A rental firm hires welding cells out to small factories. It needs a six-axis arc welding robot arm that comes complete with torch, wire feeder and spool carrier. Units change site often and are run by people who did not write their programs, so torches get bumped and axes are driven to their ends. An overrun of the base, shoulder or elbow axis should end without broken castings or torn cables, and a bumped torch must stop the arm.

The torch has to reach into tight fixtures, so its cable must not hang where it can snag. A worn torch cable must be changed on site without opening a joint. The air carries spatter and grinding dust.

Control cabinet and welding source stay separate; the cabinet supplies 200 V servo power and 24 V for brakes. The maker is a machining and sheet-metal works that assembles by hand. It has no presses, and its deburring tumbler takes small pieces only.

| Need | Target or limit |
|---|---|
| Yearly volume | 1,500 |
| Reach, turning axis to wrist centre | at least 1,300 mm |
| Load at tool face, centred up to 75 mm beyond it and 80 mm off its axis | 6 kg |
| Further load on the upper arm | 10 kg |
| Speed: three main axes / two wrist axes / torch spin | 200 / 380 / 550 °/s |
| Turn of the whole arm | ±150° |
| Repeatability | ±0.1 mm |
| Welding current | 350 A, half the time |
| Mass with torch and full spool | at most 230 kg |
| Foot on the table | within 450 × 450 mm; four M16 from below, on a 240 mm circle |
| Wire | 1.2 mm, 15 kg on an S 300 spool (EN ISO 544) |
| Tool face | 50 mm pilot, eight M4 on a 64 mm circle, 4 mm pin 40 mm off centre |

## Design

**What the cable does to the layout**

The torch cable decides most of this arm. Slung outside, it catches on fixtures, so I lead it from the feeder through the axis of the forearm's roll joint and down through the tool flange. Both need a clear bore. The cable is about 22 mm thick and its booted end nut 33 mm with the lead at its side, so 45 mm lets the end through and the cable flex. It follows that no motor may sit on the roll or the torch axis.

The arm stands on a turning base. The shoulder lies 160 mm forward and 430 mm up, the lower arm is 615 mm long, and the wrist centre lies 200 mm above and 640 mm ahead of the elbow. Stretched out, that is 160 + 615 + √(200² + 640²) = 1,445 mm.

I consider driving the elbow from the shoulder through a parallel link. It would take some 7 kg of motor and reducer off the elbow. But a parallelogram locks when its bars fall in line, so it gives less than 180°, and I want 235° between lower arm and elbow to work both near and far. The elbow drive therefore sits in the elbow.

The spool could ride behind the elbow, next to the feeder. Reel and wire weigh 15.7 kg and would add 15.7 × 9.81 × 0.57 = 88 N m at the shoulder, which has none to spare. It goes on a post on the turret, and a 2 m liner leads the wire up. The feeder stays on the elbow, straight behind the roll bore, which keeps the torch cable to 755 mm.

**Torque, axis by axis**

I estimate the links at 18 kg (lower arm), 27 (elbow with drives), 12 (forearm), 5 (wrist) and 5 (feeder). At full stretch, with both rated loads, the shoulder carries 9.81 × (18×0.30 + 27×0.74 + 5×0.57 + 10×0.77 + 12×1.10 + 5×1.29 + 6×1.46) ≈ 630 N m. A 5.7 N m motor through 121 to 1 at 85 % gives 586 N m without end and 1,580 N m at peak. Short moves have torque enough, though such reducers commonly bear 2.5 times their rating at starts, so the amplifier must hold the peak to 1,500 N m; standing or creeping there on the motor is 8 % too much, and 5 % over the reducer's 600 N m. With my own torch, about 3 kg, it comes to roughly 590 N m. Until a stronger drive is in, such a pose must be held on the brake, and slow welding there is out.

The elbow needs about 185 N m at full stretch. With the forearm dipped some 40° the masses above it swing outward, and I reckon on close to 200. A 1.9 N m motor ends at 195, just short. With a tenth more because the masses are estimates, it takes 220 / (121 × 0.85) = 2.1 N m, so the elbow has a motor of 2.4 N m on an 80 mm flange. That could give 247 N m; I count on the reducer's 245, and the amplifier holds the peak to 530 N m. The base axis lifts nothing. Its inertia at full stretch is about 105 kg m², some 20 of it from the centre gear and motor through their ratios, so the 815 N m peak brings it to 240°/s (4.19 rad/s) in 105 × 4.19 / 815 = 0.54 s.

At the wrist, 6 kg at the stated offset makes 6 × 9.81 × √(0.175² + 0.08²) = 11.3 N m, and the wrist's own weight adds about 2. The bend axis has (0.48 × 26/18 − 0.36) × 50 = 16.7 N m after the reducer's drag. The roll axis also turns the forearm's offset beam; I reckon 28 N m against 33. Torch spin needs 6 × 9.81 × 0.08 = 4.7 N m and has 7.7.

**Getting past the joints**

Three cable bundles must rise through the base. A motor on the turning axis would block them, so the base axis has a hollow cycloidal reducer, 36.75 to 1, driven from the side by a 38-tooth pinion on a 122-tooth gear. The bundles lie in free loops of 570 to 660 mm under the base floor and wind up as the arm turns. A fixed steel tube keeps them off the fast hollow shaft.

Shoulder and elbow use solid cycloidal reducers with their motors on the axis; cables pass beside them. The roll axis has a strain wave unit with a 50 mm bore, turned by a belt from a motor beside it; the wrist motors' leads share that bore with the torch cable.

Motors in the wrist would make it bulky just where fixtures are tight. I put both at the root of the forearm and run belts of 680 and 805 mm along the beam. The bend axis has its own strain wave unit. The torch-spin belt turns a 10 mm shaft through that unit's bore, then a pair of transfer gears, then a hypoid pinion on a ring gear round the flange. A straight gearhead would fill the bore; the ring leaves it open. The price is three shims chosen by hand on every wrist: pinion distance, bearing preload and backlash.

**Castings and the rest**

At 1,500 a year, with no presses, large hollow links suit sand casting and milling. Turret, lower arm, elbow, forearm and its cover are A356; the base is cast iron. Most outer walls get 1.5° of draft or a little less, and machined faces get 3 mm of stock. The wrist housing and the chest cover are small and go into gravity dies. Brackets and flat covers are laser-cut steel. Flanges, hubs and pulleys are turned; the spur gears are hobbed and case-hardened.

The lower arm is a channel open to the outside, so that the conduits can be laid in, and a second cast wall under them closes it to a box against torsion. The box stops short of the shoulder, and there the base axis bends the arm sideways. About 60 mm above the shoulder axis I find a section modulus near 21,700 mm³, so 815,000 / 21,700 ≈ 38 MPa. The flanks thicken inward there for it, but it reverses with every swing, and sand-cast A356-T6 bears some 60 MPa of that without end. Notches and the shoulder's own bending come on top, so the arm's life there must be worked out before release. The arm hangs on twelve M10 on a 92 mm circle. Peak torque asks 1,580 / 0.046 = 34 kN of grip; 27 kN of preload each at 0.15 friction gives 49 kN.

A 390 mm square steel plate takes the base's four M16 and the table's. With the arm over one of them, the shoulder's peak pulls a table screw with about 1,580 / 0.24 = 6.6 kN, against some 90 kN of proof load for an M16 of class 8.8.

Welding current, gas and feeder leads run in a spiral wrap of their own, clipped outside the lower arm and looped over the elbow. In the torch, current passes a brass tube of 14 × 8 mm and a copper neck of 15 × 11 mm. The mean heating current is about 250 A, or 250 / 82 ≈ 3 A/mm² in the neck. The M12 threads of the brass tube and the tip holder are narrower, at about 6 A/mm².

**Rough handling**

Urethane buffers on the lower arm meet the turret at both ends of the shoulder's travel, and the elbow at both ends of its own. A block under the turret meets a sleeved pin on the base at 170.4°. At peak motor torque the pin takes 815 / 0.174 = 4.7 kN. A run into it at full speed and full stretch brings ½ × 105 × 4.19² ≈ 920 J, far more than a 3 mm urethane sleeve absorbs. Spent over those 3 mm it means 920 / 0.003 ≈ 310 kN. The pin shears at some 80 kN, but the lower arm reaches the 230 MPa that breaks A356 at about 4.7 × 230 / 38 = 28 kN, so the casting may go first. With the pin gone, nothing guards the cables.

The shoulder's buffers are too small as well. With about 70 kg m² at full stretch, a full-speed run brings ½ × 70 × 4.19² ≈ 610 J, or 41 kN over 15 mm and about twice that at the end. The turret's front stop is a hollow boss, struck 43 mm from its root: 82,000 × 43 / 7,600 ≈ 460 MPa against 230, so it breaks. The rear buffer has only 10 mm of urethane.

Swung up and back, the elbow lands on its buffer about 1.5° past the 150° that the controller allows. The conduits over the joint are 364 mm and longer and span less than 200 mm there, so none pulls tight first. With about 14 kg m², the motor's rotor included, a run at 230°/s (4.01 rad/s) brings ½ × 14 × 4.01² ≈ 113 J. While the buffer gives 15 mm, the motor's 530 N m and up to 200 N m of weight add 730 × 0.015 / 0.173 ≈ 63 J. That makes 176 / 0.015 ≈ 12 kN, and about twice as much at the end. The chest's rear wall, 8 mm thick, would break under it, so a cast wedge backs it: 24,000 × 49 / 6,800 ≈ 173 MPa against 230. A swing to 155° would leave the wedge 15 mm thinner.

The three wrist axes have only the controller's limits. A normally closed shock sensor between pull drive and torch neck opens the stop circuit when the torch is bumped.

**Assembly and service**

The turret takes the base reducer, then the base and the guide tube. Motors, lower arm, elbow and forearm follow. The wrist is built aside and slides onto two dowels. The motors' harnesses go in before the covers. Torch, feeder and spool follow, then the connector panel and the mounting plate. To change the torch cable, the fitter takes off the torch and eight M4, undoes the nut, frees the plug at the feeder and draws the cable out through the bores. No joint is opened.

**Against the brief**

- Reach: met, 1,445 mm.
- 6 kg and 10 kg together: met for short moves; missed for standing or slow welding at full stretch and with the forearm dipped, where the shoulder's motor and reducer are over their ratings. The elbow's drive has 245 N m for its 200.
- Speeds: met, 230 to 240, 430 and 630°/s. The fastest main motor then turns 40 × 121 = 4,840 rpm of its 5,000.
- Turn: met, ±170°, of which the new base stop will take all beyond ±150°.
- Repeatability: to be tested; belts and the shimmed hypoid set are the doubtful links.
- 350 A at half duty: to be tested for heat at the brass threads.
- Mass: met, 204 kg by estimate.
- Foot: met, 390 × 390 mm on the given circle, though the connector box overhangs the rear by 80 mm, plus its plugs.
- Spool, wire and tool face: met, as given.
- Supply: met, 200 V motors with 24 V brakes. Spatter and dust: to be tested.
- Volume: the processes suit it, but the hours of milling and hand fitting for 1,500 a year have still to be added up; cutter run-outs on cast skin and the post's sawn ends need a file by hand.
- Overrun: missed at the base, where a full-speed run costs the pin or the lower arm's casting, and perhaps the cables, and at the shoulder, where it breaks the turret's stop; to be tested at the elbow.
- Bumped torch: to be tested; a blow on the pull drive, above the sensor, the cabinet must catch from the motors' current.
- Snagging: to be tested. The cable is enclosed in the roll joint and the flange, but between them it lies open beside the beam, in leather sleeves.
- Cable change without opening a joint: met. The cable will need it: with roll and spin both at their ends it twists 155 + 205 = 360°, more than I expect it to bear for long. I treat it as a wearing part. Its life has to be tested; if it is short, the controller must limit the two turns together.

**Next steps**

The model below has none of these yet, and all hold up its release:

1. Give the shoulder a stronger drive. With the forearm dipped it carries 9.81 × (18×0.30 + 65×0.615) + 200 ≈ 645 N m; with a tenth more because the masses are estimates it needs a reducer rated at least 710 N m and a motor of 7 N m (710 / (121 × 0.85) = 6.9), its peak held to today's 1,580 N m. The motor must be as fast as the present one; 26 kg of mass are free for this. Both will be larger, so the reducer's seat in the turret, the lower arm's hub and the motor's leads have to be worked out with them.
2. Replace the base's rigid pin with a stop that gives way over the 20° beyond ±150°, about 60 mm, and is renewed after a hard run. Spent evenly, with the motor still pushing, that makes (920 + 815 × 0.35) / 0.06 ≈ 20 kN against the lower arm's 28 kN; its room in the 16 mm between connector box and turret, and the strength of its seat and the block's, have still to be shown.
3. Give the shoulder longer buffers and solid stops at both ends, sized for its 610 J and the motor's push.
4. Work out the lower arm's fatigue life just above the shoulder, and thicken the casting there if it falls short.

design.py (build123d, millimetres) builds the pieces and their assembly, and ends with product, the parts list, where each made piece names the folder of its shop programs. Its other words: bodies: what moves as one, the first standing still; joins: how the copies of a body hold; joints: a tree, each at 0 in the pose drawn; couples: gears, screws, belts and cables; cables: drawn only; order: each copy with the way it comes from, and how far; show: about six seconds of the product at work; stands: false if it is held, hung or bolted down; mounted: what a wall, door or bench holds; carries: the load of its use; yearly: how many are made in a year; spec: the ratings, loads, sizes and flows of such a product; drives: what moves each axis; tools: tool points with their payload; harnesses: wires and cables with their ends, holds and runs, cut to length; tolerances: datums, sizes and fits that matter, by piece. Part 1 of 5:

FILE: design.py
"""Each link is drawn in its own frame: x forward, y to the robot's left, z up, with the lower arm upright
the forearm level and the flange facing down."""
import math
from collections import namedtuple
from functools import cache, partial

from build123d import *


# ---------------------------------------------------------------- axes and pose
PLATE_T = 25
SHOULDER_X, SHOULDER_Z = 160, 430
ARM_L, ELBOW_Z, FOREARM_L, FLANGE_Z = 615, 200, 640, -100
SWING, LEAN, DIP, TWIST = 7.5, 12, 32.5, 60

BASE = Pos(0, 0, PLATE_T) * Rot(0, 0, -90)
TURRET = BASE * Rot(0, 0, SWING)
ARM = TURRET * Pos(SHOULDER_X, 0, SHOULDER_Z) * Rot(0, LEAN, 0)
ELBOW = ARM * Pos(0, 0, ARM_L) * Rot(0, DIP - LEAN, 0)
FOREARM = ELBOW * Pos(0, 0, ELBOW_Z)
WRIST = FOREARM * Pos(FOREARM_L, 0, 0) * Rot(0, -DIP, 0)
TOOL = WRIST * Pos(0, 0, FLANGE_Z) * Rot(0, 0, TWIST)

# ---------------------------------------------------------------- shop standards
STOCK = 3  # machining stock on castings
DRAFT = 1.5
LEAD = 0.5  # lead-in chamfer of seats and spigots
EDGE_BREAK = 0.3  # cut edges that a hand meets are broken this much
PLAY = 0.04  # a spigot is this much under its seat
TIGHT = 0.02  # a ground shaft is this much over the ground bore of its gear
BOND = 0.1  # play of a turned piece in a bonded seat
DOWEL_FIT = 0.02  # a dowel's hole is reamed this much under size to grip it in aluminium, or over size to slip on
SLOT_RUN = 1  # a dowel that only clocks a piece lies in a slot, with this much room toward each end
NIP = 0.1  # a clamping ring stands this far off its seat, so that it bears on the bearing
PITCH = {3: 0.5, 4: 0.7, 5: 0.8, 6: 1, 8: 1.25, 10: 1.5, 12: 1.75, 16: 2}
CLEAR = {3: 3.4, 4: 4.5, 5: 5.5, 6: 6.6, 8: 9, 10: 11, 12: 13.5, 16: 18}
HEAD = {3: 5.5, 4: 7, 5: 8.5, 6: 10, 8: 13, 10: 16, 12: 18, 16: 24}  # ISO 4762
KEY = {3: 2.5, 4: 3, 5: 4, 6: 5, 8: 6, 10: 8, 12: 10, 16: 14}
NUT = {3: (5.5, 2.4), 5: (8, 4.7), 6: (10, 5.2), 12: (18, 10.8)}  # ISO 4032; screws and nuts are set with thread-locker
WASHER = {6: (6.4, 12, 1.6), 8: (8.4, 16, 1.6), 10: (10.5, 20, 2), 16: (17, 30, 3)}  # ISO 7089, 300 HV
Cord = namedtuple("Cord", "d deep wide")  # O-rings and their grooves
CORD, THIN_CORD = Cord(2, 1.55, 2.7), Cord(1.5, 1.15, 2)
UP = (Align.CENTER, Align.CENTER, Align.MIN)
WAYS = {"+X": (1, 0, 0), "-X": (-1, 0, 0), "+Y": (0, 1, 0), "-Y": (0, -1, 0), "+Z": (0, 0, 1), "-Z": (0, 0, -1)}


# ---------------------------------------------------------------- sketches and features
def facing(way, x=0, y=0, z=0):
    """The face at x, y, z that looks along way."""
    return Plane((x, y, z), x_dir=(0, 1, 0) if way[1] == "X" else (1, 0, 0), z_dir=WAYS[way])


def polar(r, angle, centre=(0, 0)):
    return centre[0] + r * math.cos(math.radians(angle)), centre[1] + r * math.sin(math.radians(angle))


def ring(pcd, count, start=0):
    return [polar(pcd / 2, start + 360 * k / count) for k in range(count)]


def oblong(u0, u1, v0, v1, r=0):
    return [(u0, v0, r), (u1, v0, r), (u1, v1, r), (u0, v1, r)]


def outline(corners):
    """A closed wire of lines and arcs through corners (u, v) or (u, v, radius)."""
    turns = []
    for k, (u, v, *radius) in enumerate(corners):
        here = Vector(u, v)
        back, on = [(Vector(*corners[i % len(corners)][:2]) - here).normalized() for i in (k - 1, k + 1)]
        r, half = sum(radius), math.acos(max(-1, back.dot(on))) / 2
        middle = here + (back + on).normalized() * (r / math.sin(half) - r) if r else None
        turns.append((here + back * (r / math.tan(half)), middle, here + on * (r / math.tan(half))))
    edges = []
    for (start, middle, end), following in zip(turns, turns[1:] + turns[:1]):
        if middle is not None:
            edges.append(Edge.make_three_point_arc(start, middle, end))
        if (following[0] - end).length > 1e-6:
            edges.append(Edge.make_line(end, following[0]))
    return Wire(edges)


def pad(plane, corners, height, mode=Mode.ADD):
    """Extrudes an outline from a plane."""
    extrude(plane * Face(outline(corners)), amount=height, dir=plane.z_dir, mode=mode)


def turn(profile, plane=Plane.XY, mode=Mode.ADD):
    """Revolves a profile of (radius, height) or (radius, height, fillet) about a plane's normal."""
    revolve(plane * (Plane.XZ * Face(outline(profile))), Axis(plane.origin, plane.z_dir), mode=mode)


def disc(d, z0, z1, plane=Plane.XY, points=((0, 0),), mode=Mode.ADD):
    """Round bosses or bores between two heights over a plane."""
    with Locations(*[plane.location * Pos(u, v, min(z0, z1)) for u, v in points]):
        Cylinder(d / 2, abs(z1 - z0), align=UP, mode=mode)


def inset(corners, by, least=3):
    """A counter-clockwise outline, moved inward."""
    moved = []
    for k, (u, v, *radius) in enumerate(corners):
        here = Vector(u, v)
        come, go = (here - Vector(*corners[k - 1][:2])).normalized(), (Vector(*corners[(k + 1) % len(corners)][:2]) - here).normalized()
        here += Vector(-come.Y - go.Y, come.X + go.X) * (by / (1 + come.dot(go)))
        moved.append((here.X, here.Y, sum(radius) and max(sum(radius) - math.copysign(1, come.cross(go).Z) * by, least)))
    return moved


def drafted(plane, corners, height, edge=0, draft=DRAFT):
    """A block that stands on a plane, with drafted sides and a rounded top edge."""
    with BuildPart() as block:
        loft([plane * Face(outline(corners)), plane.offset(height) * Face(outline(inset(corners, abs(height) * math.tan(math.radians(draft)))))], ruled=True)
        if edge:
            fillet(block.faces().sort_by(Axis(plane.origin, plane.z_dir * height))[-1].edges(), edge)
    return block.part


def flowing(rows, section, count):
    """A smooth solid through rows of sizes, on curves that pass through the rows and never overshoot them."""
    steps = [b[0] - a[0] for a, b in zip(rows, rows[1:])]
    rates = [[(v - u) / h for u, v in zip(a, b)] for a, b, h in zip(rows, rows[1:], steps)]
    slopes = [rates[0], *([2 * p * q / (p + q) if p * q > 0 else 0 for p, q in zip(a, b)] for a, b in zip(rates, rates[1:])), rates[-1]]
    wires = []
    for i in range(count):
        s, k = i * sum(steps) / (count - 1), 0
        while k < len(steps) - 1 and s > steps[k]:
            s, k = s - steps[k], k + 1
        t, h = s / steps[k], steps[k]
        wires.append(section(*[(1 + 2 * t) * (1 - t) ** 2 * a + t * (1 - t) ** 2 * h * p + t * t * (3 - 2 * t) * b + t * t * (t - 1) * h * q
                               for a, b, p, q in zip(rows[k], rows[k + 1], slopes[k], slopes[k + 1])]))
    return Solid.make_loft(wires)


def bevel(profile, size=LEAD):
    """A counter-clockwise turned profile with a lead-in on each square outside corner."""
    out = []
    for k, corner in enumerate(profile):
        here = Vector(corner)
        come, go = here - Vector(profile[k - 1]), Vector(profile[(k + 1) % len(profile)]) - here
        if here.X and come.cross(go).Z > 0 and abs(come.dot(go)) < 1e-6 and min(come.length, go.length) > 2.5 * size:
            out += [tuple(here - come.normalized() * size)[:2], tuple(here + go.normalized() * size)[:2]]
        else:
            out.append(corner)
    return out


def tube(bore, outside, z0, z1):
    return [(bore / 2, z0), (outside / 2, z0), (outside / 2, z1), (bore / 2, z1)]


def flip(plane):
    return Plane(plane.origin, plane.x_dir, -plane.z_dir)


def shift(plane, u=0, v=0, height=0, angle=0):
    return Plane(plane.location * Pos(u, v, height) * Rot(0, 0, angle))


# Machined features. The plane looks toward the tool; over is how far above it metal is cleared.
Flat = namedtuple("Flat", "plane corners over", defaults=(STOCK + 3,))
Seat = namedtuple("Seat", "plane d depth cored lead over points", defaults=(0, 0, 0, STOCK + 3, ((0, 0),)))
Holes = namedtuple("Holes", "plane points d depth kind", defaults=("drill",))
Slot = namedtuple("Slot", "plane points d depth")  # from one point to the other
Teeth = namedtuple("Teeth", "plane corners depth")  # what stands outside the corners is cleared
Bolting = namedtuple("Bolting", "plane points m length")  # the plane lies under the heads


def through(bolts, grip):
    return Holes(bolts.plane, bolts.points, CLEAR[bolts.m], grip)


def tapped(bolts, grip):
    return Holes(bolts.plane.offset(-grip), bolts.points, bolts.m, math.ceil(bolts.length - grip + 1.6 * PITCH[bolts.m]), "tap")


def sunk(bolts, depth):
    return Seat(bolts.plane, HEAD[bolts.m] + (1 if bolts.m > 3 else 0.5), over=depth, points=bolts.points)


def dowel_slot(plane, at, d, depth):
    """It points at the plane's origin."""
    middle = Vector(at)
    return Slot(plane, [tuple(middle + middle.normalized() * run)[:2] for run in (-SLOT_RUN, SLOT_RUN)], d + DOWEL_FIT, depth)


def gland(plane, d, cord=CORD):
    """The groove for an O-ring round a spigot."""
    return Seat(plane, d + 2 * cord.wide, cord.deep, d, over=0)


def face_gland(plane, d, cored):
    """The recess for an O-ring between two flat faces; the grease presses it against the wall."""
    return Seat(plane, d + 2 * CORD.d, CORD.deep, cored, over=0)


def pilot(holes):
    """Diameter and depth of the drill."""
    if holes.kind == "tap":
        return holes.d - PITCH[holes.d], holes.depth + 2 * PITCH[holes.d]
    return (round(holes.d - 0.2, 1), holes.depth + 0.6) if holes.kind == "ream" else (holes.d, holes.depth)


def grease_port(mouth, length):
    return [Holes(mouth, [(0, 0)], 8, length), Holes(mouth, [(0, 0)], 10, 14, "tap")]


def zero_hole(mouth):
    """One lies on each side of a joint; a gauge with two pins enters both at the angle where the encoder is set"""
    return Holes(mouth, [(0, 0)], 4, 4.5, "ream")


def machine(cuts):
    for cut in cuts:
        if isinstance(cut, Flat):
            pad(cut.plane, cut.corners, cut.over, Mode.SUBTRACT)
            continue
        if isinstance(cut, Teeth):
            rim = Wire.make_circle(max(math.hypot(u, v) for u, v, _ in cut.corners) + 1)
            extrude(cut.plane * Face(rim, [outline(cut.corners)]), amount=-cut.depth, dir=cut.plane.z_dir, mode=Mode.SUBTRACT)
            continue
        if isinstance(cut, Slot):
            with BuildSketch(cut.plane) as slot:
                SlotCenterPoint((Vector(cut.points[0]) + Vector(cut.points[1])) / 2, cut.points[1], cut.d)
            extrude(slot.sketch, amount=-cut.depth, dir=cut.plane.z_dir, mode=Mode.SUBTRACT)
            continue
        r = cut.d / 2
        if isinstance(cut, Seat):
            mouth = [(r, -cut.lead), (r + cut.lead, 0)] if cut.lead else [(r, cut.over)]
            profile = [(0, -cut.depth), (r, -cut.depth), *mouth, (0, mouth[-1][1])]
        elif cut.kind != "drill":
            core, floor = pilot(cut)[0] / 2, -pilot(cut)[1]
            profile = [(0, floor), (core, floor), (core, -cut.depth), (r, -cut.depth), (r, 1), (0, 1)]
        else:
            profile = tube(0, cut.d, -cut.depth, 1)
        tool = Solid.revolve(Plane.XZ * Face(outline(profile)), 360, Axis.Z)
        add([tool.moved(cut.plane.location * Pos(u, v)) for u, v in cut.points], mode=Mode.SUBTRACT)


# Sheet: the base lies on z = 0; a leg, if there is one, rises at x = 0, and its corners are (height, y).
# A hole is (u, v, d), a slot (u, v, d, length), a tapped hole (u, v, "M6").
Sheet = namedtuple("Sheet", "t corners holes leg leg_holes", defaults=((), ()))


def fold(sheet):
    t, leg = sheet.t, Plane((sheet.t, 0, 0), x_dir=(0, 0, 1), z_dir=(-1, 0, 0))
    for plane, corners, holes in ((Plane.XY, sheet.corners, sheet.holes), (leg, sheet.leg, sheet.leg_holes))[:2 if sheet.leg else 1]:
        with BuildSketch(plane) as flat:
            add(Face(outline(corners)))
            for u, v, d, *length in holes:
                with Locations((u, v)):
                    if length:
                        SlotCenterToCenter(length[0], d, mode=Mode.SUBTRACT)
                    else:
                        Circle(float(str(d).lstrip("M")) / 2, mode=Mode.SUBTRACT)
        extrude(flat.sketch, amount=t, dir=plane.z_dir)
    if sheet.leg:
        tangent = sheet.corners[0][0]
        section = Plane.XY.offset(tangent) * Face(outline(oblong(0, t, sheet.corners[0][1], sheet.corners[-1][1])))
        revolve(section, Axis((tangent, 0, tangent), (0, -1, 0)), 90)


def angle_bracket(t, half, base, holes, leg, leg_holes, radius=None):
    tangent = t + (radius or t)
    flat, upright = [[(tangent, -half), (end, -half, 4), (end, half, 4), (tangent, half)] for end in (base, leg)]
    return Sheet(t, flat, holes, upright, leg_holes)


BACKLASH = 0.08


def cut_teeth(module, teeth, z0, z1):
    """Involute teeth of 20 degrees, with a tooth on the x axis."""
    pitch, pressure = module * teeth / 2, math.radians(20)
    base, root, tip = pitch * math.cos(pressure), pitch - 1.25 * module, pitch + module + 0.1
    start = max(base, root)

    def flank(r, side):
        roll = math.acos(min(1, base / r))
        tooth = (math.pi * module / 2 - BACKLASH) / (2 * pitch) + math.tan(pressure) - pressure - math.tan(roll) + roll
        return polar(r, side * (180 / teeth - math.degrees(tooth)))

    edges = [Edge.make_three_point_arc(*[flank(r, side) for r in (start, pitch, tip)]) for side in (1, -1)]
    edges += [Edge.make_line(flank(root, side), flank(start, side)) for side in (1, -1) if start > root]
    edges += [Edge.make_line(flank(root, 1), flank(root, -1)), Edge.make_three_point_arc(flank(tip, 1), (tip + 0.3, 0), flank(tip, -1))]
    with PolarLocations(0, teeth, 180 / teeth):
        add(Solid.extrude(Pos(0, 0, z0) * Face(Wire(edges)), (0, 0, z1 - z0)), mode=Mode.SUBTRACT)


# HTD 5M belts, 9 wide
BELT_PITCH, BELT_W, BELT_LAND, BELT_BACK, PULLEY_FACE = 5, 9, 0.57, 1.1, 11
GROOVE_DEEP, GROOVE_R, GROOVE_FLARE, TOOTH_TIP_R = 2.16, 1.6, 6, 0.48  # ISO 13050, H5M


def pitch_r(teeth):
    return teeth * BELT_PITCH / (2 * math.pi)


def tip_r(teeth):
    return pitch_r(teeth) - BELT_LAND


def belt_centres(small, large, length):
    free = length - BELT_PITCH * (small + large) / 2
    return (free + math.sqrt(free ** 2 - 8 * (pitch_r(large) - pitch_r(small)) ** 2)) / 4


def grooves(plane, teeth):
    """A pulley's teeth: round grooves with flared flanks and rounded tips."""
    tip, floor = tip_r(teeth), GROOVE_R * math.tan(math.radians(45 - GROOVE_FLARE / 2))
    root, flare = Vector(tip - GROOVE_DEEP, floor), Vector(polar(1, GROOVE_FLARE))
    mouth = root + flare * (math.sqrt(root.dot(flare) ** 2 + tip ** 2 - root.length ** 2) - root.dot(flare))
    groove = [(mouth.X, -mouth.Y, TOOTH_TIP_R), (root.X, -root.Y, GROOVE_R), (root.X, root.Y, GROOVE_R), (mouth.X, mouth.Y, TOOTH_TIP_R)]
    return Teeth(plane, [(u * c - v * s, u * s + v * c, r) for c, s in ring(2, teeth) for u, v, r in groove], PULLEY_FACE)


# ================================================================ outer bodies of the castings
# ---------------------------------------------------------------- base
DRUM_R, DRUM_H, DRUM_WALL = 165, 138, 10
FOOT_PITCH, FOOT_T = 310, 25
FOOT = [(70, 135, 4), (135, 70, 4), (181, 128, 10), (181, 169, 5), (169, 181, 5), (128, 181, 10)]
BOX_X, BOX_HALF, BOX_H = -275, 131, 130  # connector box


@cache
def base_body():
    floor = Plane.XY.offset(-STOCK)
    with BuildPart() as base:
        turn([(0, -STOCK), (DRUM_R, -STOCK), (DRUM_R - 4, DRUM_H, 2), (0, DRUM_H)])
        add(drafted(floor, oblong(BOX_X - STOCK - 2, -60, -BOX_HALF, BOX_HALF, 12), BOX_H + STOCK, 6))
        with PolarLocations(0, 4):
            add(drafted(floor, FOOT, FOOT_T + STOCK + 2, 2.5))
        for angle in (0, 90, -90):  # datum lugs
            add(drafted(floor.rotated((0, 0, angle)), oblong(150, 175, -16, 16, 4), 24, 2.5))
    return base.part


# ---------------------------------------------------------------- turret
RIM_R, RIM_Z, DECK_Z = 187, 146, 183
J1_SEAT_Z, J1_BOSS_R = 132, 128
J2_RING_Y, J2_MOTOR_Y = -82, -8
J2_AXIS = facing("+Y", SHOULDER_X, 0, SHOULDER_Z)
# z, rear, front, right, left, radius of the left front corner
COLUMN = [(170, -55, 170, -70, 124, 104), (250, -54, 170, -70, 121, 102), (290, -52, 182, -70, 120, 88), (315, -20, 204, -70, 92, 66),
          (345, 40, 232, -73, 50, 46), (380, 62, 254, -78, 8, 24), (410, 66, 260, -79, -6, 14), (435, 68, 257, -78, -8, 12), (460, 76, 244, -76, -10, 12)]
TROUGH = oblong(-72, 57, -168, -50, 12)  # guards the cables on their way from J1 to the lower arm
TROUGH_FRONT_Z, TROUGH_REAR_Z = 268, 295
STOP_X, STOP_Z, STOP_R = 112, 252, 21  # J2 stop


def column_section(z, rear, front, right, left, corner):
    return Pos(0, 0, z) * outline([(rear, right, 12), (front, right, 12), (front, left, corner), (rear, left, 14)])


@cache
def turret_body():
    rim = Plane.XY.offset(RIM_Z)
    with BuildPart() as turret:
        turn([(0, J1_SEAT_Z - STOCK), (J1_BOSS_R, J1_SEAT_Z - STOCK), (J1_BOSS_R + 1, RIM_Z, 4), (RIM_R, RIM_Z), (RIM_R - 1, 172, 5),
              (173, 174, 4), (168, DECK_Z, 5), (0, DECK_Z)])
        add(flowing(COLUMN, column_section, 22))
        turn([(0, J2_RING_Y - STOCK), (104, J2_RING_Y - STOCK), (103, -48, 3), (97, -46, 2), (95, J2_MOTOR_Y + STOCK, 9), (0, J2_MOTOR_Y + STOCK)], J2_AXIS)
        turn([(0, J2_MOTOR_Y + STOCK), (93, J2_MOTOR_Y + STOCK), (93, 150), (0, 150)], J2_AXIS, Mode.SUBTRACT)  # scoop for the J2 motor
        with BuildPart():
            add(drafted(rim, TROUGH, TROUGH_REAR_Z - RIM_Z, 3))
            pad(facing("-Y", y=-40), [(-14, TROUGH_REAR_Z + 1), (20, TROUGH_FRONT_Z, 20), (80, TROUGH_FRONT_Z), (80, TROUGH_REAR_Z + 1)], 140, Mode.SUBTRACT)
        turn([(0, 60), (STOP_R + 1, 60), (STOP_R, 126, 3), (0, 126)], facing("-Y", STOP_X, 0, STOP_Z))
        pad(facing("+X", STOP_X - 7), [(-98, DECK_Z - 4), (-60, DECK_Z - 4), (-60, STOP_Z), (-92, STOP_Z)], 14)  # its rib
        add(drafted(rim, oblong(-58, 14, 110, 176, 8), POST_PAD_Z + STOCK - RIM_Z, 2))  # pad of the spool post
        add(drafted(rim.shift_origin((*J1_MOTOR_AT, RIM_Z)), oblong(-55, 62, -55, 55, 14), J1_MOTOR_Z + STOCK - RIM_Z, 2))  # J1 motor's pad
    return turret.part


POST_PAD_Z = 186
J1_MODULE, J1_PINION_TEETH, J1_GEAR_TEETH = 1.5, 38, 122
J1_MOTOR_ANGLE, J1_MOTOR_Z = 157.5, 195
J1_MOTOR_AT = polar(J1_MODULE * (J1_PINION_TEETH + J1_GEAR_TEETH) / 2, J1_MOTOR_ANGLE)

# ---------------------------------------------------------------- lower arm
ARM_J2_Y, ARM_J3_Y, ARM_COVER_Y = -95, -46, -164
ARM_HUB_R, ARM_HEAD_R, ARM_HUB_T = 83, 74, 22
# z, rear, front, outer, inner
ARM_ROWS = [(-25, -68, 68, -121, -99), (25, -78, 72, -131, -99), (85, -100, 50, -159, -97), (135, -106, 29, -169, -93), (190, -105, 22, -169, -92),
            (420, -102, 22, -169, -89), (470, -102, 26, -168.5, -85), (510, -100, 37, -157, -76), (545, -94, 55, -132, -60), (580, -82, 66, -102, -51),
            (615, -70, 68, -84, -50), (650, -56, 56, -73, -50)]


def arm_section(z, rear, front, outer, inner, r=7):
    lean = math.tan(math.radians(DRAFT))
    return Pos(0, 0, z) * outline([(rear, outer - rear * lean, r), (0, outer), (front, outer + front * lean, r),
                                   (front, inner - front * lean, r), (0, inner), (rear, inner + rear * lean, r)])


# the buffers' seats: two in front, two behind
BUFFER_SEATS = [facing("+X", 36, -113, 164), facing("+X", 42, -88, 496), facing("-X", -110, -113, 185), facing("-X", -110, -113, 442)]


@cache
def arm_body():
    with BuildPart() as arm:
        add(flowing(ARM_ROWS, arm_section, 28))
        for r, y, z in ((ARM_HUB_R, ARM_J2_Y, 0), (ARM_HEAD_R, ARM_J3_Y, ARM_L)):
            with BuildPart():
                turn([(0, STOCK + 3), (r, STOCK + 3), (r, -ARM_HUB_T + 2, 4), (0, -ARM_HUB_T)], facing("+Y", 0, y, z))
                pad(facing("+Z", 0, y, z - 100), [(-100, -30), (100, -30), (100, STOCK - 0.5), (0, STOCK + 2), (-100, STOCK - 0.5)], 200, Mode.INTERSECT)
        for seat in BUFFER_SEATS:
            turn([(0, -abs(seat.origin.X)), (22, -abs(seat.origin.X)), (19, STOCK, 2), (0, STOCK)], seat)
        add(drafted(facing("+X"), oblong(-100, -62, 444, 470, 5), 14, 3))  # zeroing lugs
        add(drafted(facing("+X", ARM_HUB_R - 14), oblong(ARM_J2_Y - 14, ARM_J2_Y - 1, 15, 33, 3), 14, 1))
    return arm.part


# ---------------------------------------------------------------- elbow housing
J3_RING_Y, J3_MOTOR_Y, J3_HUB_R = -40, 32, 76
J3_ZERO_PAD = facing("+X", 96, -37, 6)
J4_AXIS = facing("+X", 0, 0, ELBOW_Z)
J4_REAR_X, J4_SEAT_X, NOSE_R, BARREL_R = 8, 222, 92, 68
CHEST = [(66, 128, 16), (108, 86, 16), (150, 86, 16), (150, 262, 16), (66, 262, 16)]  # cable chest, seen from the side
CHEST_Y = -140
# The upper front buffer lands on the web between chest and neck, just past J3's limit
J3_STOP, J3_STOP_Y = [(111, 68, 5), (138, 68, 5), (148, 97), (100, 97)], -100
# Swung up and back, the chest's rear lands on the elbow buffer; this wedge backs the wall, and lies flat on the buffer just past J3's limit
J3_WEDGE, J3_WEDGE_Y = [(68, 178.5), (95, 178.5), (95, 245), (34, 240, 6)], -128
DOME = facing("+X", 0, -106, ELBOW_Z)  # on the chest, in front of the plugs
J4_BELT = (32, 48, 405)  # teeth of the pulleys and length
J4_MOTOR_Y, J4_PLATE_X, BELT_CASE_Y = belt_centres(*J4_BELT), 118, 143
# z, rear, front, right, left
NECK = [(-20, -50, 62, -35, 26), (20, -58, 98, -36, 28), (60, -30, 132, -40, 44), (100, 20, 168, -50, 60), (150, 40, 200, -54, 62)]


def neck_section(z, rear, front, right, left):
    return Pos(0, 0, z) * outline([(rear + 2, right, 12), (front - 2, right, 12), (front, 0), (front - 2, left, 12), (rear + 2, left, 12), (rear, 0)])


@cache
def elbow_body():
    with BuildPart() as elbow:
        turn([(0, J4_REAR_X - STOCK - 2), (BARREL_R, J4_REAR_X - STOCK, 5), (BARREL_R, 146, 8), (NOSE_R, 190, 14), (NOSE_R, J4_SEAT_X + STOCK), (0, J4_SEAT_X + STOCK + 2)], J4_AXIS)
        add(drafted(facing("-Y"), CHEST, STOCK - CHEST_Y, draft=1))
        add(drafted(facing("-Y"), J3_STOP, -J3_STOP_Y, 2.5, 1))
        add(drafted(facing("-Y"), J3_WEDGE, -J3_WEDGE_Y, 2, 1))
        add(drafted(facing("-Y"), oblong(J4_PLATE_X - STOCK - 3, 157, ELBOW_Z - 60, ELBOW_Z + 60, 10), -BELT_CASE_Y - STOCK, 6, 1))  # J4 belt case
        add(flowing(NECK, neck_section, 9))
        turn([(0, J3_RING_Y - STOCK), (J3_HUB_R - 1, J3_RING_Y - STOCK), (J3_HUB_R, 0), (J3_HUB_R - 1, 22, 8), (60, J3_MOTOR_Y + STOCK), (0, J3_MOTOR_Y + STOCK)], facing("+Y"))
        turn([(0, J3_MOTOR_Y + STOCK), (55, J3_MOTOR_Y + STOCK), (57, 80), (0, 80)], facing("+Y"), Mode.SUBTRACT)  # scoop for the J3 motor
        add(drafted(facing("-Y"), oblong(12, 46, 230, 279, 5), 58, 3))  # pad of the conduit guide
        add(drafted(Plane.XY.offset(235), oblong(56, 92, -4, 80, 17), 42, 2))  # pad for a load on the upper arm
        turn([(0, 250), (31, 250), (30, 269, 2), (0, 269)], facing("+Z", 108, -82))  # boss of the inspection plug
        turn([(0, 140), (31, 140), (29, 160, 6), (0, 160)], DOME)
        add(drafted(facing("-Y"), oblong(68, J3_ZERO_PAD.origin.X + 1, -2, 30, 4), STOCK - J3_RING_Y))  # zeroing block
    return elbow.part


# ---------------------------------------------------------------- forearm
ROOT_X, ROOT_T, ROOT_R = 250, 22, 66
SEAM_Y, BEAM_Y, MOTOR_BOX_Y, MOTOR_BOX_X, MOTOR_BOX_Z = -137, -98, 42, 412, 63
J5_SEAT_Y, J5_DRUM_R, J5_PADS = -89, 59, (-8, 172)
J5_AXIS = facing("+Y", FOREARM_L)
SIDE = [(262, 40, 18), (385, 23, 120), (679, -56, 47), (704, 34, 45), (418, 138, 60), (262, 138, 18)]  # the beam and its cover, seen from the side


@cache
def forearm_body():
    seam = facing("-Y", y=SEAM_Y - STOCK)
    with BuildPart() as forearm:
        extrude(seam * Face(outline(SIDE)), amount=MOTOR_BOX_Y + 10 - seam.origin.Y, dir=(0, 1, 0), taper=1)
        pad(Plane.XY.offset(-100), [(200, -200), (750, -200), (750, BEAM_Y), (MOTOR_BOX_X + 4, BEAM_Y, 36), (MOTOR_BOX_X, MOTOR_BOX_Y, 26), (200, MOTOR_BOX_Y)], 300, Mode.INTERSECT)
        inner = [f for f in forearm.faces() if abs(f.normal_at().Z) < 1e-6 and f.center().Y > SEAM_Y and f.normal_at().X > -0.5]
        rims = [e for f in inner for e in f.edges()]
        fillet([e for e in rims if rims.count(e) == 1], 12)
        pad(facing("+X", 200), [(BEAM_Y, -100), (100, -100), (100, 110), (MOTOR_BOX_Y + 2, 110), (MOTOR_BOX_Y - 1, MOTOR_BOX_Z + 0.5, 26), (BEAM_Y, MOTOR_BOX_Z - 2)], 260, Mode.SUBTRACT)
        turn([(0, SEAM_Y), (45, SEAM_Y), (46.5, -127, 10), (J5_DRUM_R + 0.5, -108, 14), (J5_DRUM_R, J5_SEAT_Y + STOCK), (0, J5_SEAT_Y + STOCK)], J5_AXIS)
        for angle in J5_PADS:  # zeroing pads
            add(drafted(Plane(Pos(FOREARM_L, -103) * Rot(0, angle, 0) * facing("-Y").location), oblong(-20, 20, 40, 65, 4), -103 - J5_SEAT_Y - STOCK))
        turn([(0, ROOT_X - STOCK - 1), (ROOT_R, ROOT_X - STOCK), (ROOT_R, ROOT_X + ROOT_T + 1, 4), (0, ROOT_X + ROOT_T + STOCK)], facing("+X"))
        loft([facing("-Y", y=y) * Face(outline(web)) for y, web in WEB], ruled=True)
    return forearm.part


# the web from the beam down to the root flange
WEB = [(-106, [(265, 44, 3), (384, 30, 3), (384, 69, 3), (265, 69, 3)]), (-50, [(258, -36, 3), (276, -36, 3), (350, 69, 3), (265, 69, 3)])]
COVER_H, COVER_SLOPE, COVER_WALL = 20, 24, 4
BADGE = [(272, 54, 8), (384, 38, 8), (398, 124, 8), (272, 124, 8)]  # raised field of the cover


@cache
def forearm_cover_body():
    seam = facing("-Y", y=SEAM_Y)
    with BuildPart() as cover:
        add(drafted(seam.offset(-STOCK), inset(SIDE, -STOCK * math.tan(math.radians(COVER_SLOPE))), COVER_H + STOCK, 5, COVER_SLOPE))
        add(drafted(seam.offset(COVER_H - 4), BADGE, 9, 2, COVER_SLOPE))
    return cover.part


@cache
def chest_cover_body():
    with BuildPart() as cover:
        add(drafted(facing("-Y", y=CHEST_Y + STOCK), inset(CHEST_LID, -STOCK * math.tan(math.radians(COVER_SLOPE))), COVER_H + STOCK, 3, COVER_SLOPE))
    return cover.part


# ---------------------------------------------------------------- wrist housing
WRIST_Y, WRIST_INNER_Y, WRIST_R = -59, -38, 56
J6_DRUM_R, J6_TOP_Z, J6_SEAM_Z, J6_RING_Z = 58.5, -19, -52, -73
J6_MARK = 36  # angle of the zeroing pad


@cache
def wrist_body():
    low = J6_SEAM_Z - STOCK
    with BuildPart() as wrist:
        turn([(0, low), (J6_DRUM_R, low), (J6_DRUM_R - 0.7, -28, 4), (44, J6_TOP_Z, 4), (0, J6_TOP_Z)])
        cheek = [(-WRIST_R - 1.5, low), (WRIST_R + 1.5, low), (WRIST_R - 1.5, WRIST_R, WRIST_R - 0.5), (1.5 - WRIST_R, WRIST_R, WRIST_R - 0.5)]
        with BuildPart() as upright:
            pad(facing("-Y", y=WRIST_INNER_Y + 1), cheek, WRIST_INNER_Y - WRIST_Y + STOCK + 2)
            pad(facing("+X", -70), [(WRIST_Y - STOCK - 1, low), (WRIST_INNER_Y + 1, low), (WRIST_INNER_Y - 1.4, WRIST_R + 1), (WRIST_Y - 1.6, WRIST_R + 1)], 140, Mode.INTERSECT)
            fillet(upright.faces().sort_by(Axis.Y)[-1].edges().sort_by(Axis.Z)[1:], 9)
        add(drafted(Plane.XY.offset(low), oblong(-49, 49, -46, -26, 3), 23, 2))  # webs between cheek and drum
        add(drafted(shift(Plane.XY, 0, 0, low, J6_MARK), oblong(48, J6_DRUM_R + 1.5, -10, 10, 1.5), 24))
    return wrist.part


# ================================================================ bought units
def make_screw(m, length):
    """ISO 4762."""
    with BuildPart() as screw:
        turn([(0, -length), (0.4 * m, -length), (m / 2, 0.1 * m - length), (m / 2, 0), (HEAD[m] / 2, 0), (HEAD[m] / 2, 0.9 * m), (HEAD[m] / 2 - 0.1 * m, m), (0, m)])
        hexagon(KEY[m], 0.45 * m, m, Mode.SUBTRACT)
    return screw.part


def hexagon(across, z0, z1, mode=Mode.ADD):
    pad(Plane.XY.offset(z0), ring(across / math.cos(math.pi / 6), 6), z1 - z0, mode)


def make_set_screw(m, length):
    """ISO 4026."""
    with BuildPart() as screw:
        turn([(0, -length), (0.35 * m, -length), (m / 2, 0.15 * m - length), (m / 2, 0), (0, 0)])
        hexagon(m / 2, -0.4 * m, 0, Mode.SUBTRACT)
    return screw.part


def make_nut(m, across, height):
    with BuildPart() as nut:
        hexagon(across, 0, height)
        disc(m, 0, height, mode=Mode.SUBTRACT)
    return nut.part


def make_lock_nut():
    """ISO 7040 M5."""
    with BuildPart() as nut:
        add(make_nut(5, *NUT[5]))
        turn([(2.5, NUT[5][1]), (3.75, NUT[5][1]), (3.2, 6.2), (2.5, 6.2)])
    return nut.part


def make_ring(bore, outside, height, edge=0.0):
    """Washers, dowels and the rings of bearings."""
    with BuildPart() as plain:
        turn(bevel(tube(bore, outside, 0, height), edge) if edge else tube(bore, outside, 0, height))
    return plain.part


def make_bearing_ring(bores, outsides, width, edge=0.0):
    """From its diameters at both faces."""
    profile = [(bores[0] / 2, 0), (outsides[0] / 2, 0), (outsides[1] / 2, width), (bores[1] / 2, width)]
    with BuildPart() as race:
        turn(bevel(profile, edge) if edge else profile)
    return race.part


def make_o_ring(bore, cord=CORD):
    with BuildPart() as o_ring:
        Torus((bore + cord.d) / 2, cord.d / 2)
    return o_ring.part


def make_lip_seal(shaft, outside, height):
    r, rim = shaft / 2, outside / 2
    with BuildPart() as seal:
        turn([(r, 0.2 * height), (r + 1.2, 0.2 * height), (r + 1.6, height - 1.2), (rim - 1.2, height - 1.2), (rim - 1.2, 0), (rim, 0), (rim, height), (r + 0.6, height), (r, 0.4 * height)])
    return seal.part


def make_plug(m, length, head, height):
    with BuildPart() as plug:
        turn(bevel([(0, -length), (m / 2, -length), (m / 2, 0), (head / 2, 0), (head / 2, height), (0, height)]))
        hexagon(5, height - 4, height, Mode.SUBTRACT)
    return plug.part


# ---------------------------------------------------------------- servo motors: flange face on z = 0, shaft along +z
# A motor that stands in a reducer's grease has a lip seal in its flange: outside diameter and width
Servo = namedtuple("Servo", "watts torque top_rpm frame pilot pcd m flange stator brake encoder shaft reach key grams sockets seal", defaults=((),))
SERVO_1 = Servo(1000, 3.2, 5000, 100, 95, 115, 8, 10, 70, 32, 26, 22, 40, 6, 5400, (90, 90), (35, 7))
SERVO_2 = Servo(1200, 5.7, 5000, 130, 110, 145, 8, 12, 96, 26, 28, 22, 50, 6, 7600, (180, -90), (35, 7))
SERVO_3 = Servo(750, 2.4, 5000, 80, 70, 90, 6, 8, 78, 36, 26, 16, 40, 5, 3600, (90, 90), (28, 7))
SERVO_4 = Servo(400, 1.27, 6000, 60, 50, 70, 5, 6, 74, 30, 22, 14, 30, 5, 1750, (-90, -90))
SERVO_5 = Servo(150, 0.48, 6000, 40, 30, 46, 4, 5, 70, 30, 22, 8, 25, 0, 800, (0, 0))
SERVO_6 = SERVO_5._replace(watts=100, torque=0.32, stator=58, grams=680)
PILOT_H, SHAFT_FLAT = 3, 0.5


def servo_outline(servo):
    """A square with its corners scooped out for the flange screws."""
    half, notch = servo.frame / 2, servo.pcd / math.sqrt(8) - HEAD[servo.m] / 2 - servo.m / 3
    corner = [(half, notch, servo.m / 3), (notch, notch, servo.m), (notch, half, servo.m / 3)]
    return [(u * c - v * s, u * s + v * c, r) for c, s in ((1, 0), (0, 1), (-1, 0), (0, -1)) for u, v, r in corner]


def servo_socket(servo, which):
    """The mouth of the power (0) or encoder (1) socket; the two smallest motors have leads there."""
    z = (14 - servo.stator, -servo.stator - servo.brake - servo.encoder / 2)[which]
    return Plane(Rot(0, 0, servo.sockets[which]) * facing("+X", servo.frame / 2 + (11 if servo.key else 2), 0, z).location)


def add_socket(servo, which):
    mouth, height = servo_socket(servo, which), 11 if servo.key else 2
    size = (17, 12)[which] if servo.key else 6
    pad(mouth.offset(-height - 3), oblong(-size / 2 - 2, size / 2 + 2, -size / 2 - 2, size / 2 + 2, 2), 4)
    disc(size, -height, 0, mouth)


def make_servo_stator(servo):
    half = servo.frame / 2
    with BuildPart() as stator:
        pad(Plane.XY.offset(-servo.stator), servo_outline(servo), servo.stator - servo.flange)
        pad(Plane.XY.offset(-servo.flange), oblong(-half, half, -half, half, servo.m / 2), servo.flange)
        disc(servo.pilot - PLAY, 0, PILOT_H)
        add_socket(servo, 0)
        disc(CLEAR[servo.m], -servo.flange, 0, points=ring(servo.pcd, 4, 45), mode=Mode.SUBTRACT)
        disc(half + 1, -servo.stator, -servo.flange, mode=Mode.SUBTRACT)
        disc(servo.shaft + 0.1, -servo.flange, PILOT_H, mode=Mode.SUBTRACT)
        if servo.seal:
            disc(servo.seal[0], PILOT_H - servo.seal[1], PILOT_H, mode=Mode.SUBTRACT)
    return stator.part


def make_servo_brake(servo):
    back = -servo.stator - servo.brake
    with BuildPart() as brake:
        pad(Plane.XY.offset(back), servo_outline(servo), servo.brake)
        chamfer(brake.faces().sort_by(Axis.Z)[-1].edges(), servo.m / 8)
        disc(0.6 * servo.frame + 2, back + 5, back + 10, mode=Mode.SUBTRACT)  # the friction disc runs here
        disc(servo.shaft + 0.1, back, -servo.stator, mode=Mode.SUBTRACT)
    return brake.part


def make_servo_encoder(servo):
    back = -servo.stator - servo.brake
    with BuildPart() as encoder:
        pad(Plane.XY.offset(back - servo.encoder), servo_outline(servo), servo.encoder)
        chamfer(encoder.faces().sort_by(Axis.Z)[0].edges(), servo.m / 4)
        add_socket(servo, 1)
        disc(0.6 * servo.frame, back - 12, back, mode=Mode.SUBTRACT)  # the code disc runs here
    return encoder.part


def make_servo_rotor(servo):
    back, r = -servo.stator - servo.brake, servo.shaft / 2
    with BuildPart() as rotor:
        turn(bevel(tube(0, servo.shaft, back - 8, servo.reach)))
        disc(servo.frame / 2, 1 - servo.stator, -servo.flange - 0.3)  # magnets
        disc(0.6 * servo.frame, back + 5.3, back + 9.7)  # friction disc
        disc(0.5 * servo.frame, back - 6, back - 5)  # code disc
        if servo.key:
            pad(facing("+X", r - 2), oblong(-servo.key / 2, servo.key / 2, 9, servo.reach - 2, 0.45 * servo.key), 2 + 0.4 * servo.key)
            disc(servo.key, servo.reach - 16, servo.reach, mode=Mode.SUBTRACT)
        else:
            pad(facing("+X", r - SHAFT_FLAT), oblong(-r, r, 4, servo.reach), 1, Mode.SUBTRACT)
    return rotor.part


def keyway_top(servo):
    return servo.shaft / 2 + 0.4 * servo.key + 0.3


def cut_keyway(servo, z0, z1):
    pad(Plane.XY.offset(z0), oblong(0, keyway_top(servo), -servo.key / 2, servo.key / 2), z1 - z0, Mode.SUBTRACT)


def servo_bolts(servo, face, length):
    return Bolting(flip(face).offset(servo.flange), ring(servo.pcd, 4, 45), servo.m, length)


# ---------------------------------------------------------------- reducers: flange seat on z = 0, output along +z
Reducer = namedtuple("Reducer", "od flange body depth height output bore pcd count m out_pcd out_count out_m ratio grams")
CYCLO_1 = Reducer(250, 26, 200, 18, 54, 160, 76, 228, 8, 12, 126, 9, 12, 36.75, 19500)
CYCLO_2 = Reducer(183, 22, 150, 18, 48, 118, 34, 167, 12, 8, 92, 12, 10, 121, 8900)
CYCLO_3 = Reducer(133, 18, 112, 16, 39, 86, 26, 123, 12, 5, 66, 9, 8, 121, 3800)
WAVE_4 = Reducer(175, 14, 140, 40, 30, 118, 57, 158, 12, 6, 88, 12, 6, 50, 6800)
WAVE_5 = Reducer(95, 8, 74, 25.5, 19, 62, 26, 84, 12, 3, 46, 8, 4, 50, 1330)
WaveInput = namedtuple("WaveInput", "bore d end pcd m")
INPUT_4, INPUT_5 = WaveInput(50, 68, -48, 59, 4), WaveInput(21, 34, -31.5, 27.5, 3)
SUN_BORE, SUN_FLANGE, SUN_END, SUN_PCD = 63, 96, -26, 82  # J1's hollow input


def make_reducer_case(unit):
    r, waist, top = unit.output / 2 + 0.1, 0.4 * unit.output + 0.1, unit.height - 4
    with BuildPart() as case:
        turn(bevel([(r, -unit.depth), (unit.body / 2 - PLAY / 2, -unit.depth), (unit.body / 2 - PLAY / 2, 0), (unit.od / 2, 0), (unit.od / 2, unit.flange),
                    (unit.body / 2, unit.flange), (unit.body / 2, top), (r, top), (r, unit.flange / 2), (waist, unit.flange / 2), (waist, -5), (r, -5)]))
        disc(CLEAR[unit.m], 0, unit.flange, points=ring(unit.pcd, unit.count), mode=Mode.SUBTRACT)
    return case.part


def make_reducer_output(unit):
    """The two flanges run in the unit's main bearings, on both sides of the case's toothed ring."""
    r, waist, bore = unit.output / 2 - PLAY / 2, 0.4 * unit.output, unit.bore / 2 + 0.1
    with BuildPart() as output:
        turn(bevel([(bore, -unit.depth), (r, -unit.depth), (r, -5.1), (waist, -5.1), (waist, unit.flange / 2 + 0.1), (r, unit.flange / 2 + 0.1), (r, unit.height), (bore, unit.height)]))
        disc(unit.out_m, unit.height - 2.2 * unit.out_m, unit.height, points=ring(unit.out_pcd, unit.out_count), mode=Mode.SUBTRACT)
        if unit not in (CYCLO_2, CYCLO_3):
            disc(unit.bore + 6.2, -8.1, 0.1, mode=Mode.SUBTRACT)  # the input's bearing
    return output.part


def make_hollow_input(unit, end):
    r = unit.bore / 2
    with BuildPart() as shaft:
        turn(bevel([(end.bore / 2, end.end), (end.d / 2 - PLAY / 2, end.end), (end.d / 2 - PLAY / 2, -unit.depth - 0.4), (r, -unit.depth - 0.4), (r, -8), (r + 3, -8), (r + 3, 0), (r, 0),
                    (r, unit.height - 2), (end.bore / 2, unit.height - 2)]))
        disc(end.m, end.end, end.end + 2 * end.m, points=ring(end.pcd, 6), mode=Mode.SUBTRACT)
    return shaft.part


INPUT_STEM = 20


def make_input_gear(unit, servo):
    """Sits on the motor's shaft, in the motor's coordinates."""
    r, top = unit.bore / 2, servo.reach + INPUT_STEM
    with BuildPart() as gear:
        turn(bevel([(servo.shaft / 2 + 0.01, 7), (r, 7), (r, servo.reach + 5), (0.7 * r, servo.reach + 5), (0.7 * r, top), (CLEAR[servo.key] / 2, top),
                    (CLEAR[servo.key] / 2, servo.reach), (servo.shaft / 2 + 0.01, servo.reach)]))
        cut_keyway(servo, 7, servo.reach)
    return gear.part


def case_bolts(unit, seat, length, over=0):
    return Bolting(seat.offset(unit.flange + over), ring(unit.pcd, unit.count), unit.m, length)


def output_bolts(unit, seat, grip, length):
    return Bolting(seat.offset(unit.height + grip), ring(unit.out_pcd, unit.out_count), unit.out_m, length)


# ---------------------------------------------------------------- belts and motor pulleys
PULLEY_HUB = 7


def make_motor_pulley(teeth, servo):
    """The hub's end lies on z = 0."""
    low = PULLEY_HUB + 1
    with BuildPart() as pulley:
        disc(2 * tip_r(teeth), low, low + PULLEY_FACE)
        machine([grooves(Plane.XY.offset(low + PULLEY_FACE), teeth)])
        disc(servo.shaft + 12, 0, PULLEY_HUB)
        for z in (PULLEY_HUB, low + PULLEY_FACE):
            disc(2 * tip_r(teeth) + 5, z, z + 1)
        disc(servo.shaft + 0.02, 0, low + PULLEY_FACE + 1, mode=Mode.SUBTRACT)
        if servo.key:
            cut_keyway(servo, 0, low + PULLEY_FACE + 1)
        disc(4, 0, 20, facing("+X", z=PULLEY_HUB / 2), mode=Mode.SUBTRACT)
    return pulley.part


def make_belt(small, large, length):
    """The small pulley turns about the origin; teeth on the free spans only."""
    centres = belt_centres(small, large, length)
    slant = math.degrees(math.asin((pitch_r(large) - pitch_r(small)) / centres))
    with BuildPart() as belt:
        with BuildSketch():
            for rise, mode in ((BELT_BACK, Mode.ADD), (-BELT_LAND, Mode.SUBTRACT)):
                near, far = [[polar(pitch_r(teeth) + rise, a, (x, 0)) for a in (90 + slant, middle, -90 - slant)] for teeth, x, middle in ((small, 0, 180), (large, centres, 0))]
                with BuildLine():
                    ThreePointArc(*near)
                    Line(near[2], far[2])
                    ThreePointArc(*far[::-1])
                    Line(far[0], near[0])
                make_face(mode=mode)
            with Locations(*[polar(BELT_PITCH * k, side * slant, polar(tip_r(small) - 0.5, side * (90 + slant))) for side in (1, -1) for k in range(3, int(centres / BELT_PITCH) - 2)]):
                Circle(1.5)
        extrude(amount=BELT_W / 2, both=True)
    return belt.part


# ================================================================ J1: plate, base and turret
PLATE_HALF = 195
FOOT_BOLTS = Bolting(facing("+Z", z=FOOT_T), ring(FOOT_PITCH * math.sqrt(2), 4, 45), 16, 50)
FOOT_DOWELS = ring(328, 2, 90)  # under the side lugs
ANCHORS = ring(240, 4, 45)  # screwed to the table from below
PLATE_CUTS = [Holes(Plane.XY, FOOT_BOLTS.points + ANCHORS, 16, PLATE_T + 4, "tap"), Holes(Plane.XY, FOOT_DOWELS, 10, PLATE_T + 1, "ream")]


def make_mounting_plate():
    with BuildPart() as plate:
        pad(Plane.XY.offset(-PLATE_T), oblong(-PLATE_HALF, PLATE_HALF, -PLATE_HALF, PLATE_HALF), PLATE_T)
        machine(PLATE_CUTS)
    return plate.part


# The inside of the base and its rear
J1_SEAT = facing("-Z", z=J1_SEAT_Z)
FLOOR_Z, FLOOR_T, J1_TUBE_D = 60, 18, 60
J1_CASE_BOLTS = case_bolts(CYCLO_1, J1_SEAT, 45)
J1_OUTPUT_BOLTS = output_bolts(CYCLO_1, J1_SEAT, FLOOR_T, 40)
J1_TUBE_BOLTS = Bolting(facing("-Z", z=FLOOR_Z - 4), ring(76, 3), 4, 12)
PANEL = facing("-X", BOX_X, 0, 64)
PANEL_T = 3
PANEL_BOLTS = Bolting(PANEL.offset(PANEL_T), [(u, v) for u in (-108, 0, 108) for v in (-52, 52)], 5, 12)
STOP_RADIUS, STOP_PIN_D, STOP_SLEEVE_D = 174, 16, 22  # J1's block meets the pin's urethane sleeve at 170.4 degrees
J1_STOP_PIN = facing("+Z", -STOP_RADIUS, 0, BOX_H - 1)
FLOOR_TOP, FLOOR_UNDER, J1_FACE_SEAL = facing("+Z", z=FLOOR_Z + FLOOR_T), facing("-Z", z=FLOOR_Z), 90
BASE_CUTS = [Flat(facing("-Z"), oblong(-290, 190, -190, 190)), Seat(FLOOR_UNDER, 156, cored=50), Seat(FLOOR_UNDER, J1_TUBE_D, FLOOR_T + 8, 50, LEAD), gland(FLOOR_UNDER, J1_TUBE_D),
             through(J1_OUTPUT_BOLTS, FLOOR_T + 7), tapped(J1_TUBE_BOLTS, 4),
             Seat(FLOOR_TOP.offset(3), 190, cored=56), Seat(FLOOR_TOP.offset(3), CYCLO_1.output, 3, 56, LEAD), face_gland(FLOOR_TOP, J1_FACE_SEAL, 56),
             Seat(facing("+Z", z=FOOT_T), 36, over=3, points=FOOT_BOLTS.points), Holes(facing("-Z"), FOOT_BOLTS.points, CLEAR[16], FOOT_T + STOCK),
             Seat(J1_STOP_PIN, STOP_SLEEVE_D + 1, over=2), Holes(J1_STOP_PIN, [(0, 0)], STOP_PIN_D, 16, "ream"),
             Flat(PANEL, oblong(-140, 140, -75, 75)), tapped(PANEL_BOLTS, PANEL_T)]
BASE_CLIPS = Bolting(facing("-Z", z=FLOOR_Z - 12), [(-118, -62), (-118, 62)], 6, 14)
BASE_CUTS += [Seat(BASE_CLIPS.plane.offset(-3), 30, points=BASE_CLIPS.points), tapped(BASE_CLIPS, 3)]
LUG_T = 1  # a ring lug lies under each earth screw, on bare metal
EARTH_BOSS = shift(PANEL, -74, -33, -40)
BASE_EARTHS = Bolting(EARTH_BOSS.offset(LUG_T), ring(22, 2), 6, 10)
BASE_CUTS += [Seat(EARTH_BOSS, 20, points=BASE_EARTHS.points), tapped(BASE_EARTHS, LUG_T),
              Holes(facing("-Z"), FOOT_DOWELS[1:], 10 + DOWEL_FIT, 12, "ream"), dowel_slot(facing("-Z"), FOOT_DOWELS[0], 10, 12)]
J1_ZERO = Rot(0, 0, 75)
BASE_ZERO = [zero_hole(Plane(J1_ZERO * facing("+X", DRUM_R - 3.5, 0, 120).location))]

@cache
def base_rooms():
    inner = DRUM_R - DRUM_WALL
    with BuildPart() as upper:
        turn([(0, FLOOR_Z + FLOOR_T + 6), (88, FLOOR_Z + FLOOR_T + 6, 2), (92, FLOOR_Z + 12, 5), (inner - 5, FLOOR_Z + 12, 8), (inner - 3, DRUM_H + 20), (0, DRUM_H + 20)])
    with BuildPart() as lower:
        turn([(0, -25), (inner, -25), (inner - 4, FLOOR_Z, 8), (84, FLOOR_Z, 4), (78, FLOOR_Z - STOCK), (26, FLOOR_Z - STOCK), (25, FLOOR_Z + FLOOR_T + 6), (0, FLOOR_Z + FLOOR_T + 6)])
        for u, v in BASE_CLIPS.points:
            turn([(0, FLOOR_Z - 12), (10, FLOOR_Z - 12), (13, FLOOR_Z + 1), (0, FLOOR_Z + 1)], facing("+Z", u, v), Mode.SUBTRACT)
        with BuildPart() as box:
            pad(facing("+X", BOX_X + 12), oblong(10 - BOX_HALF, BOX_HALF - 10, 9, BOX_H - 9, 16), 140)
            disc(2 * DRUM_R, 0, BOX_H, mode=Mode.SUBTRACT)
            disc(30, BOX_H - 24, BOX_H, points=[(-STOP_RADIUS, 0)], mode=Mode.SUBTRACT)
            pad(EARTH_BOSS.offset(-14), oblong(-20, 20, -28, 7, 4), 14 + STOCK, Mode.SUBTRACT)
        pad(facing("+X", -180), oblong(-62, 62, 9.5, FLOOR_Z - 4, 10), 60)  # cable tunnel
        pad(PANEL.offset(-14), oblong(-104, 104, -44, 44, 10), 45)  # window behind the connector plate
    return [upper.part, lower.part]


def make_base():
    with BuildPart() as base:
        add(base_body())
        add(base_rooms(), mode=Mode.SUBTRACT)
        machine(BASE_CUTS + BASE_ZERO)
    return base.part


J1_TUBE = bevel([(30, 0), (43, 0), (43, 4), (J1_TUBE_D / 2 - PLAY / 2, 4), (J1_TUBE_D / 2 - PLAY / 2, 128), (28.5, 128), (27.5, 125), (27.5, 3)])
J1_TUBE_CUTS = [Holes(facing("-Z"), J1_TUBE_BOLTS.points, CLEAR[4], 4)]


def make_j1_guide_tube():
    with BuildPart() as guide:
        turn(J1_TUBE)
        machine(J1_TUBE_CUTS)
    return guide.part


TIE_PITCH = 32
TIE_BRIDGE = Sheet(3, oblong(-10, 10, -72, 72, 4), [(0, v, CLEAR[6]) for u, v in BASE_CLIPS.points] + [(0, k * TIE_PITCH + v, 4, 5) for k in (-1, 0, 1) for v in (-7, 7)])


def make_tie_bridge():
    with BuildPart() as bridge:
        fold(TIE_BRIDGE)
    return bridge.part


FINE = 1.5  # pitch of the sockets' threads
# Panel sockets: place, thread, reach behind the plate
SOCKETS = {"Power": (-70, 16, 40, 18), "Signal": (78, 20, 25, 14), "Welding": (-18, 22, 24, 16), "Gas": (13, 22, 12, 16), "Feeder": (42, 22, 20, 14)}
BOARD_L, BOARD_W, BOARD_T, SPACER_L = 150, 34, 1.6, 15
BOARD_HOLES = [(u, v) for u in (-70, 70) for v in (-12, 12)]
BOARD_AT = (22, -24)
BOARD = flip(shift(PANEL, *BOARD_AT)).offset(SPACER_L)
CELL_U = -29  # the cell lies on the board's back, under a hatch
HATCH_AT, HATCH_HOLES, EARTH_AT = (BOARD_AT[0] + CELL_U, BOARD_AT[1]), ring(84, 2), (-88, -28)
CELL_HATCH = Sheet(2, oblong(-48, 48, -17, 17, 6), [(u, v, CLEAR[3]) for u, v in HATCH_HOLES])
CONNECTOR_PLATE = Sheet(PANEL_T, oblong(-117, 117, -60, 60, 6), [*[(u, v, CLEAR[5]) for u, v in PANEL_BOLTS.points], *[(u, v, d + 0.4) for u, v, d, reach in SOCKETS.values()],
                                                                 *[(BOARD_AT[0] + u, BOARD_AT[1] + v, "M3") for u, v in BOARD_HOLES], (*EARTH_AT, CLEAR[6]),
                                                                 (*HATCH_AT, 24, 46), *[(HATCH_AT[0] + u, HATCH_AT[1], "M3") for u, v in HATCH_HOLES]])


def make_cell_hatch():
    with BuildPart() as hatch:
        fold(CELL_HATCH)
    return hatch.part


def make_connector_plate():
    with BuildPart() as plate:
        fold(CONNECTOR_PLATE)
    return plate.part


def make_panel_socket(d, reach):
    with BuildPart() as socket:
        turn(bevel([(0, -reach - PANEL_T), (d / 2, -reach - PANEL_T), (d / 2, 0), (d / 2 + 3, 0), (d / 2 + 3, 3), (d / 2, 3), (d / 2, 24), (d / 2 - 2, 24), (d / 2 - 2, 8), (0, 8)]))
    return socket.part


def make_spacer():
    with BuildPart() as spacer:
        hexagon(5.5, -SPACER_L, 0)
        disc(3, -SPACER_L - PANEL_T, -SPACER_L)
        disc(3, -6, 0, mode=Mode.SUBTRACT)
    return spacer.part


def make_battery_board():
    with BuildPart() as board:
        pad(Plane.XY, oblong(-BOARD_L / 2, BOARD_L / 2, -BOARD_W / 2, BOARD_W / 2), BOARD_T)
        disc(3.2, 0, BOARD_T, points=BOARD_HOLES, mode=Mode.SUBTRACT)
        disc(2.6, 0, BOARD_T, points=[(CELL_U + side * 23.2, side * 6) for side in (1, -1)], mode=Mode.SUBTRACT)  # pegs of the cell holder
    return board.part


# The inside of the turret
J1_MOTOR = facing("-Z", *J1_MOTOR_AT, J1_MOTOR_Z)
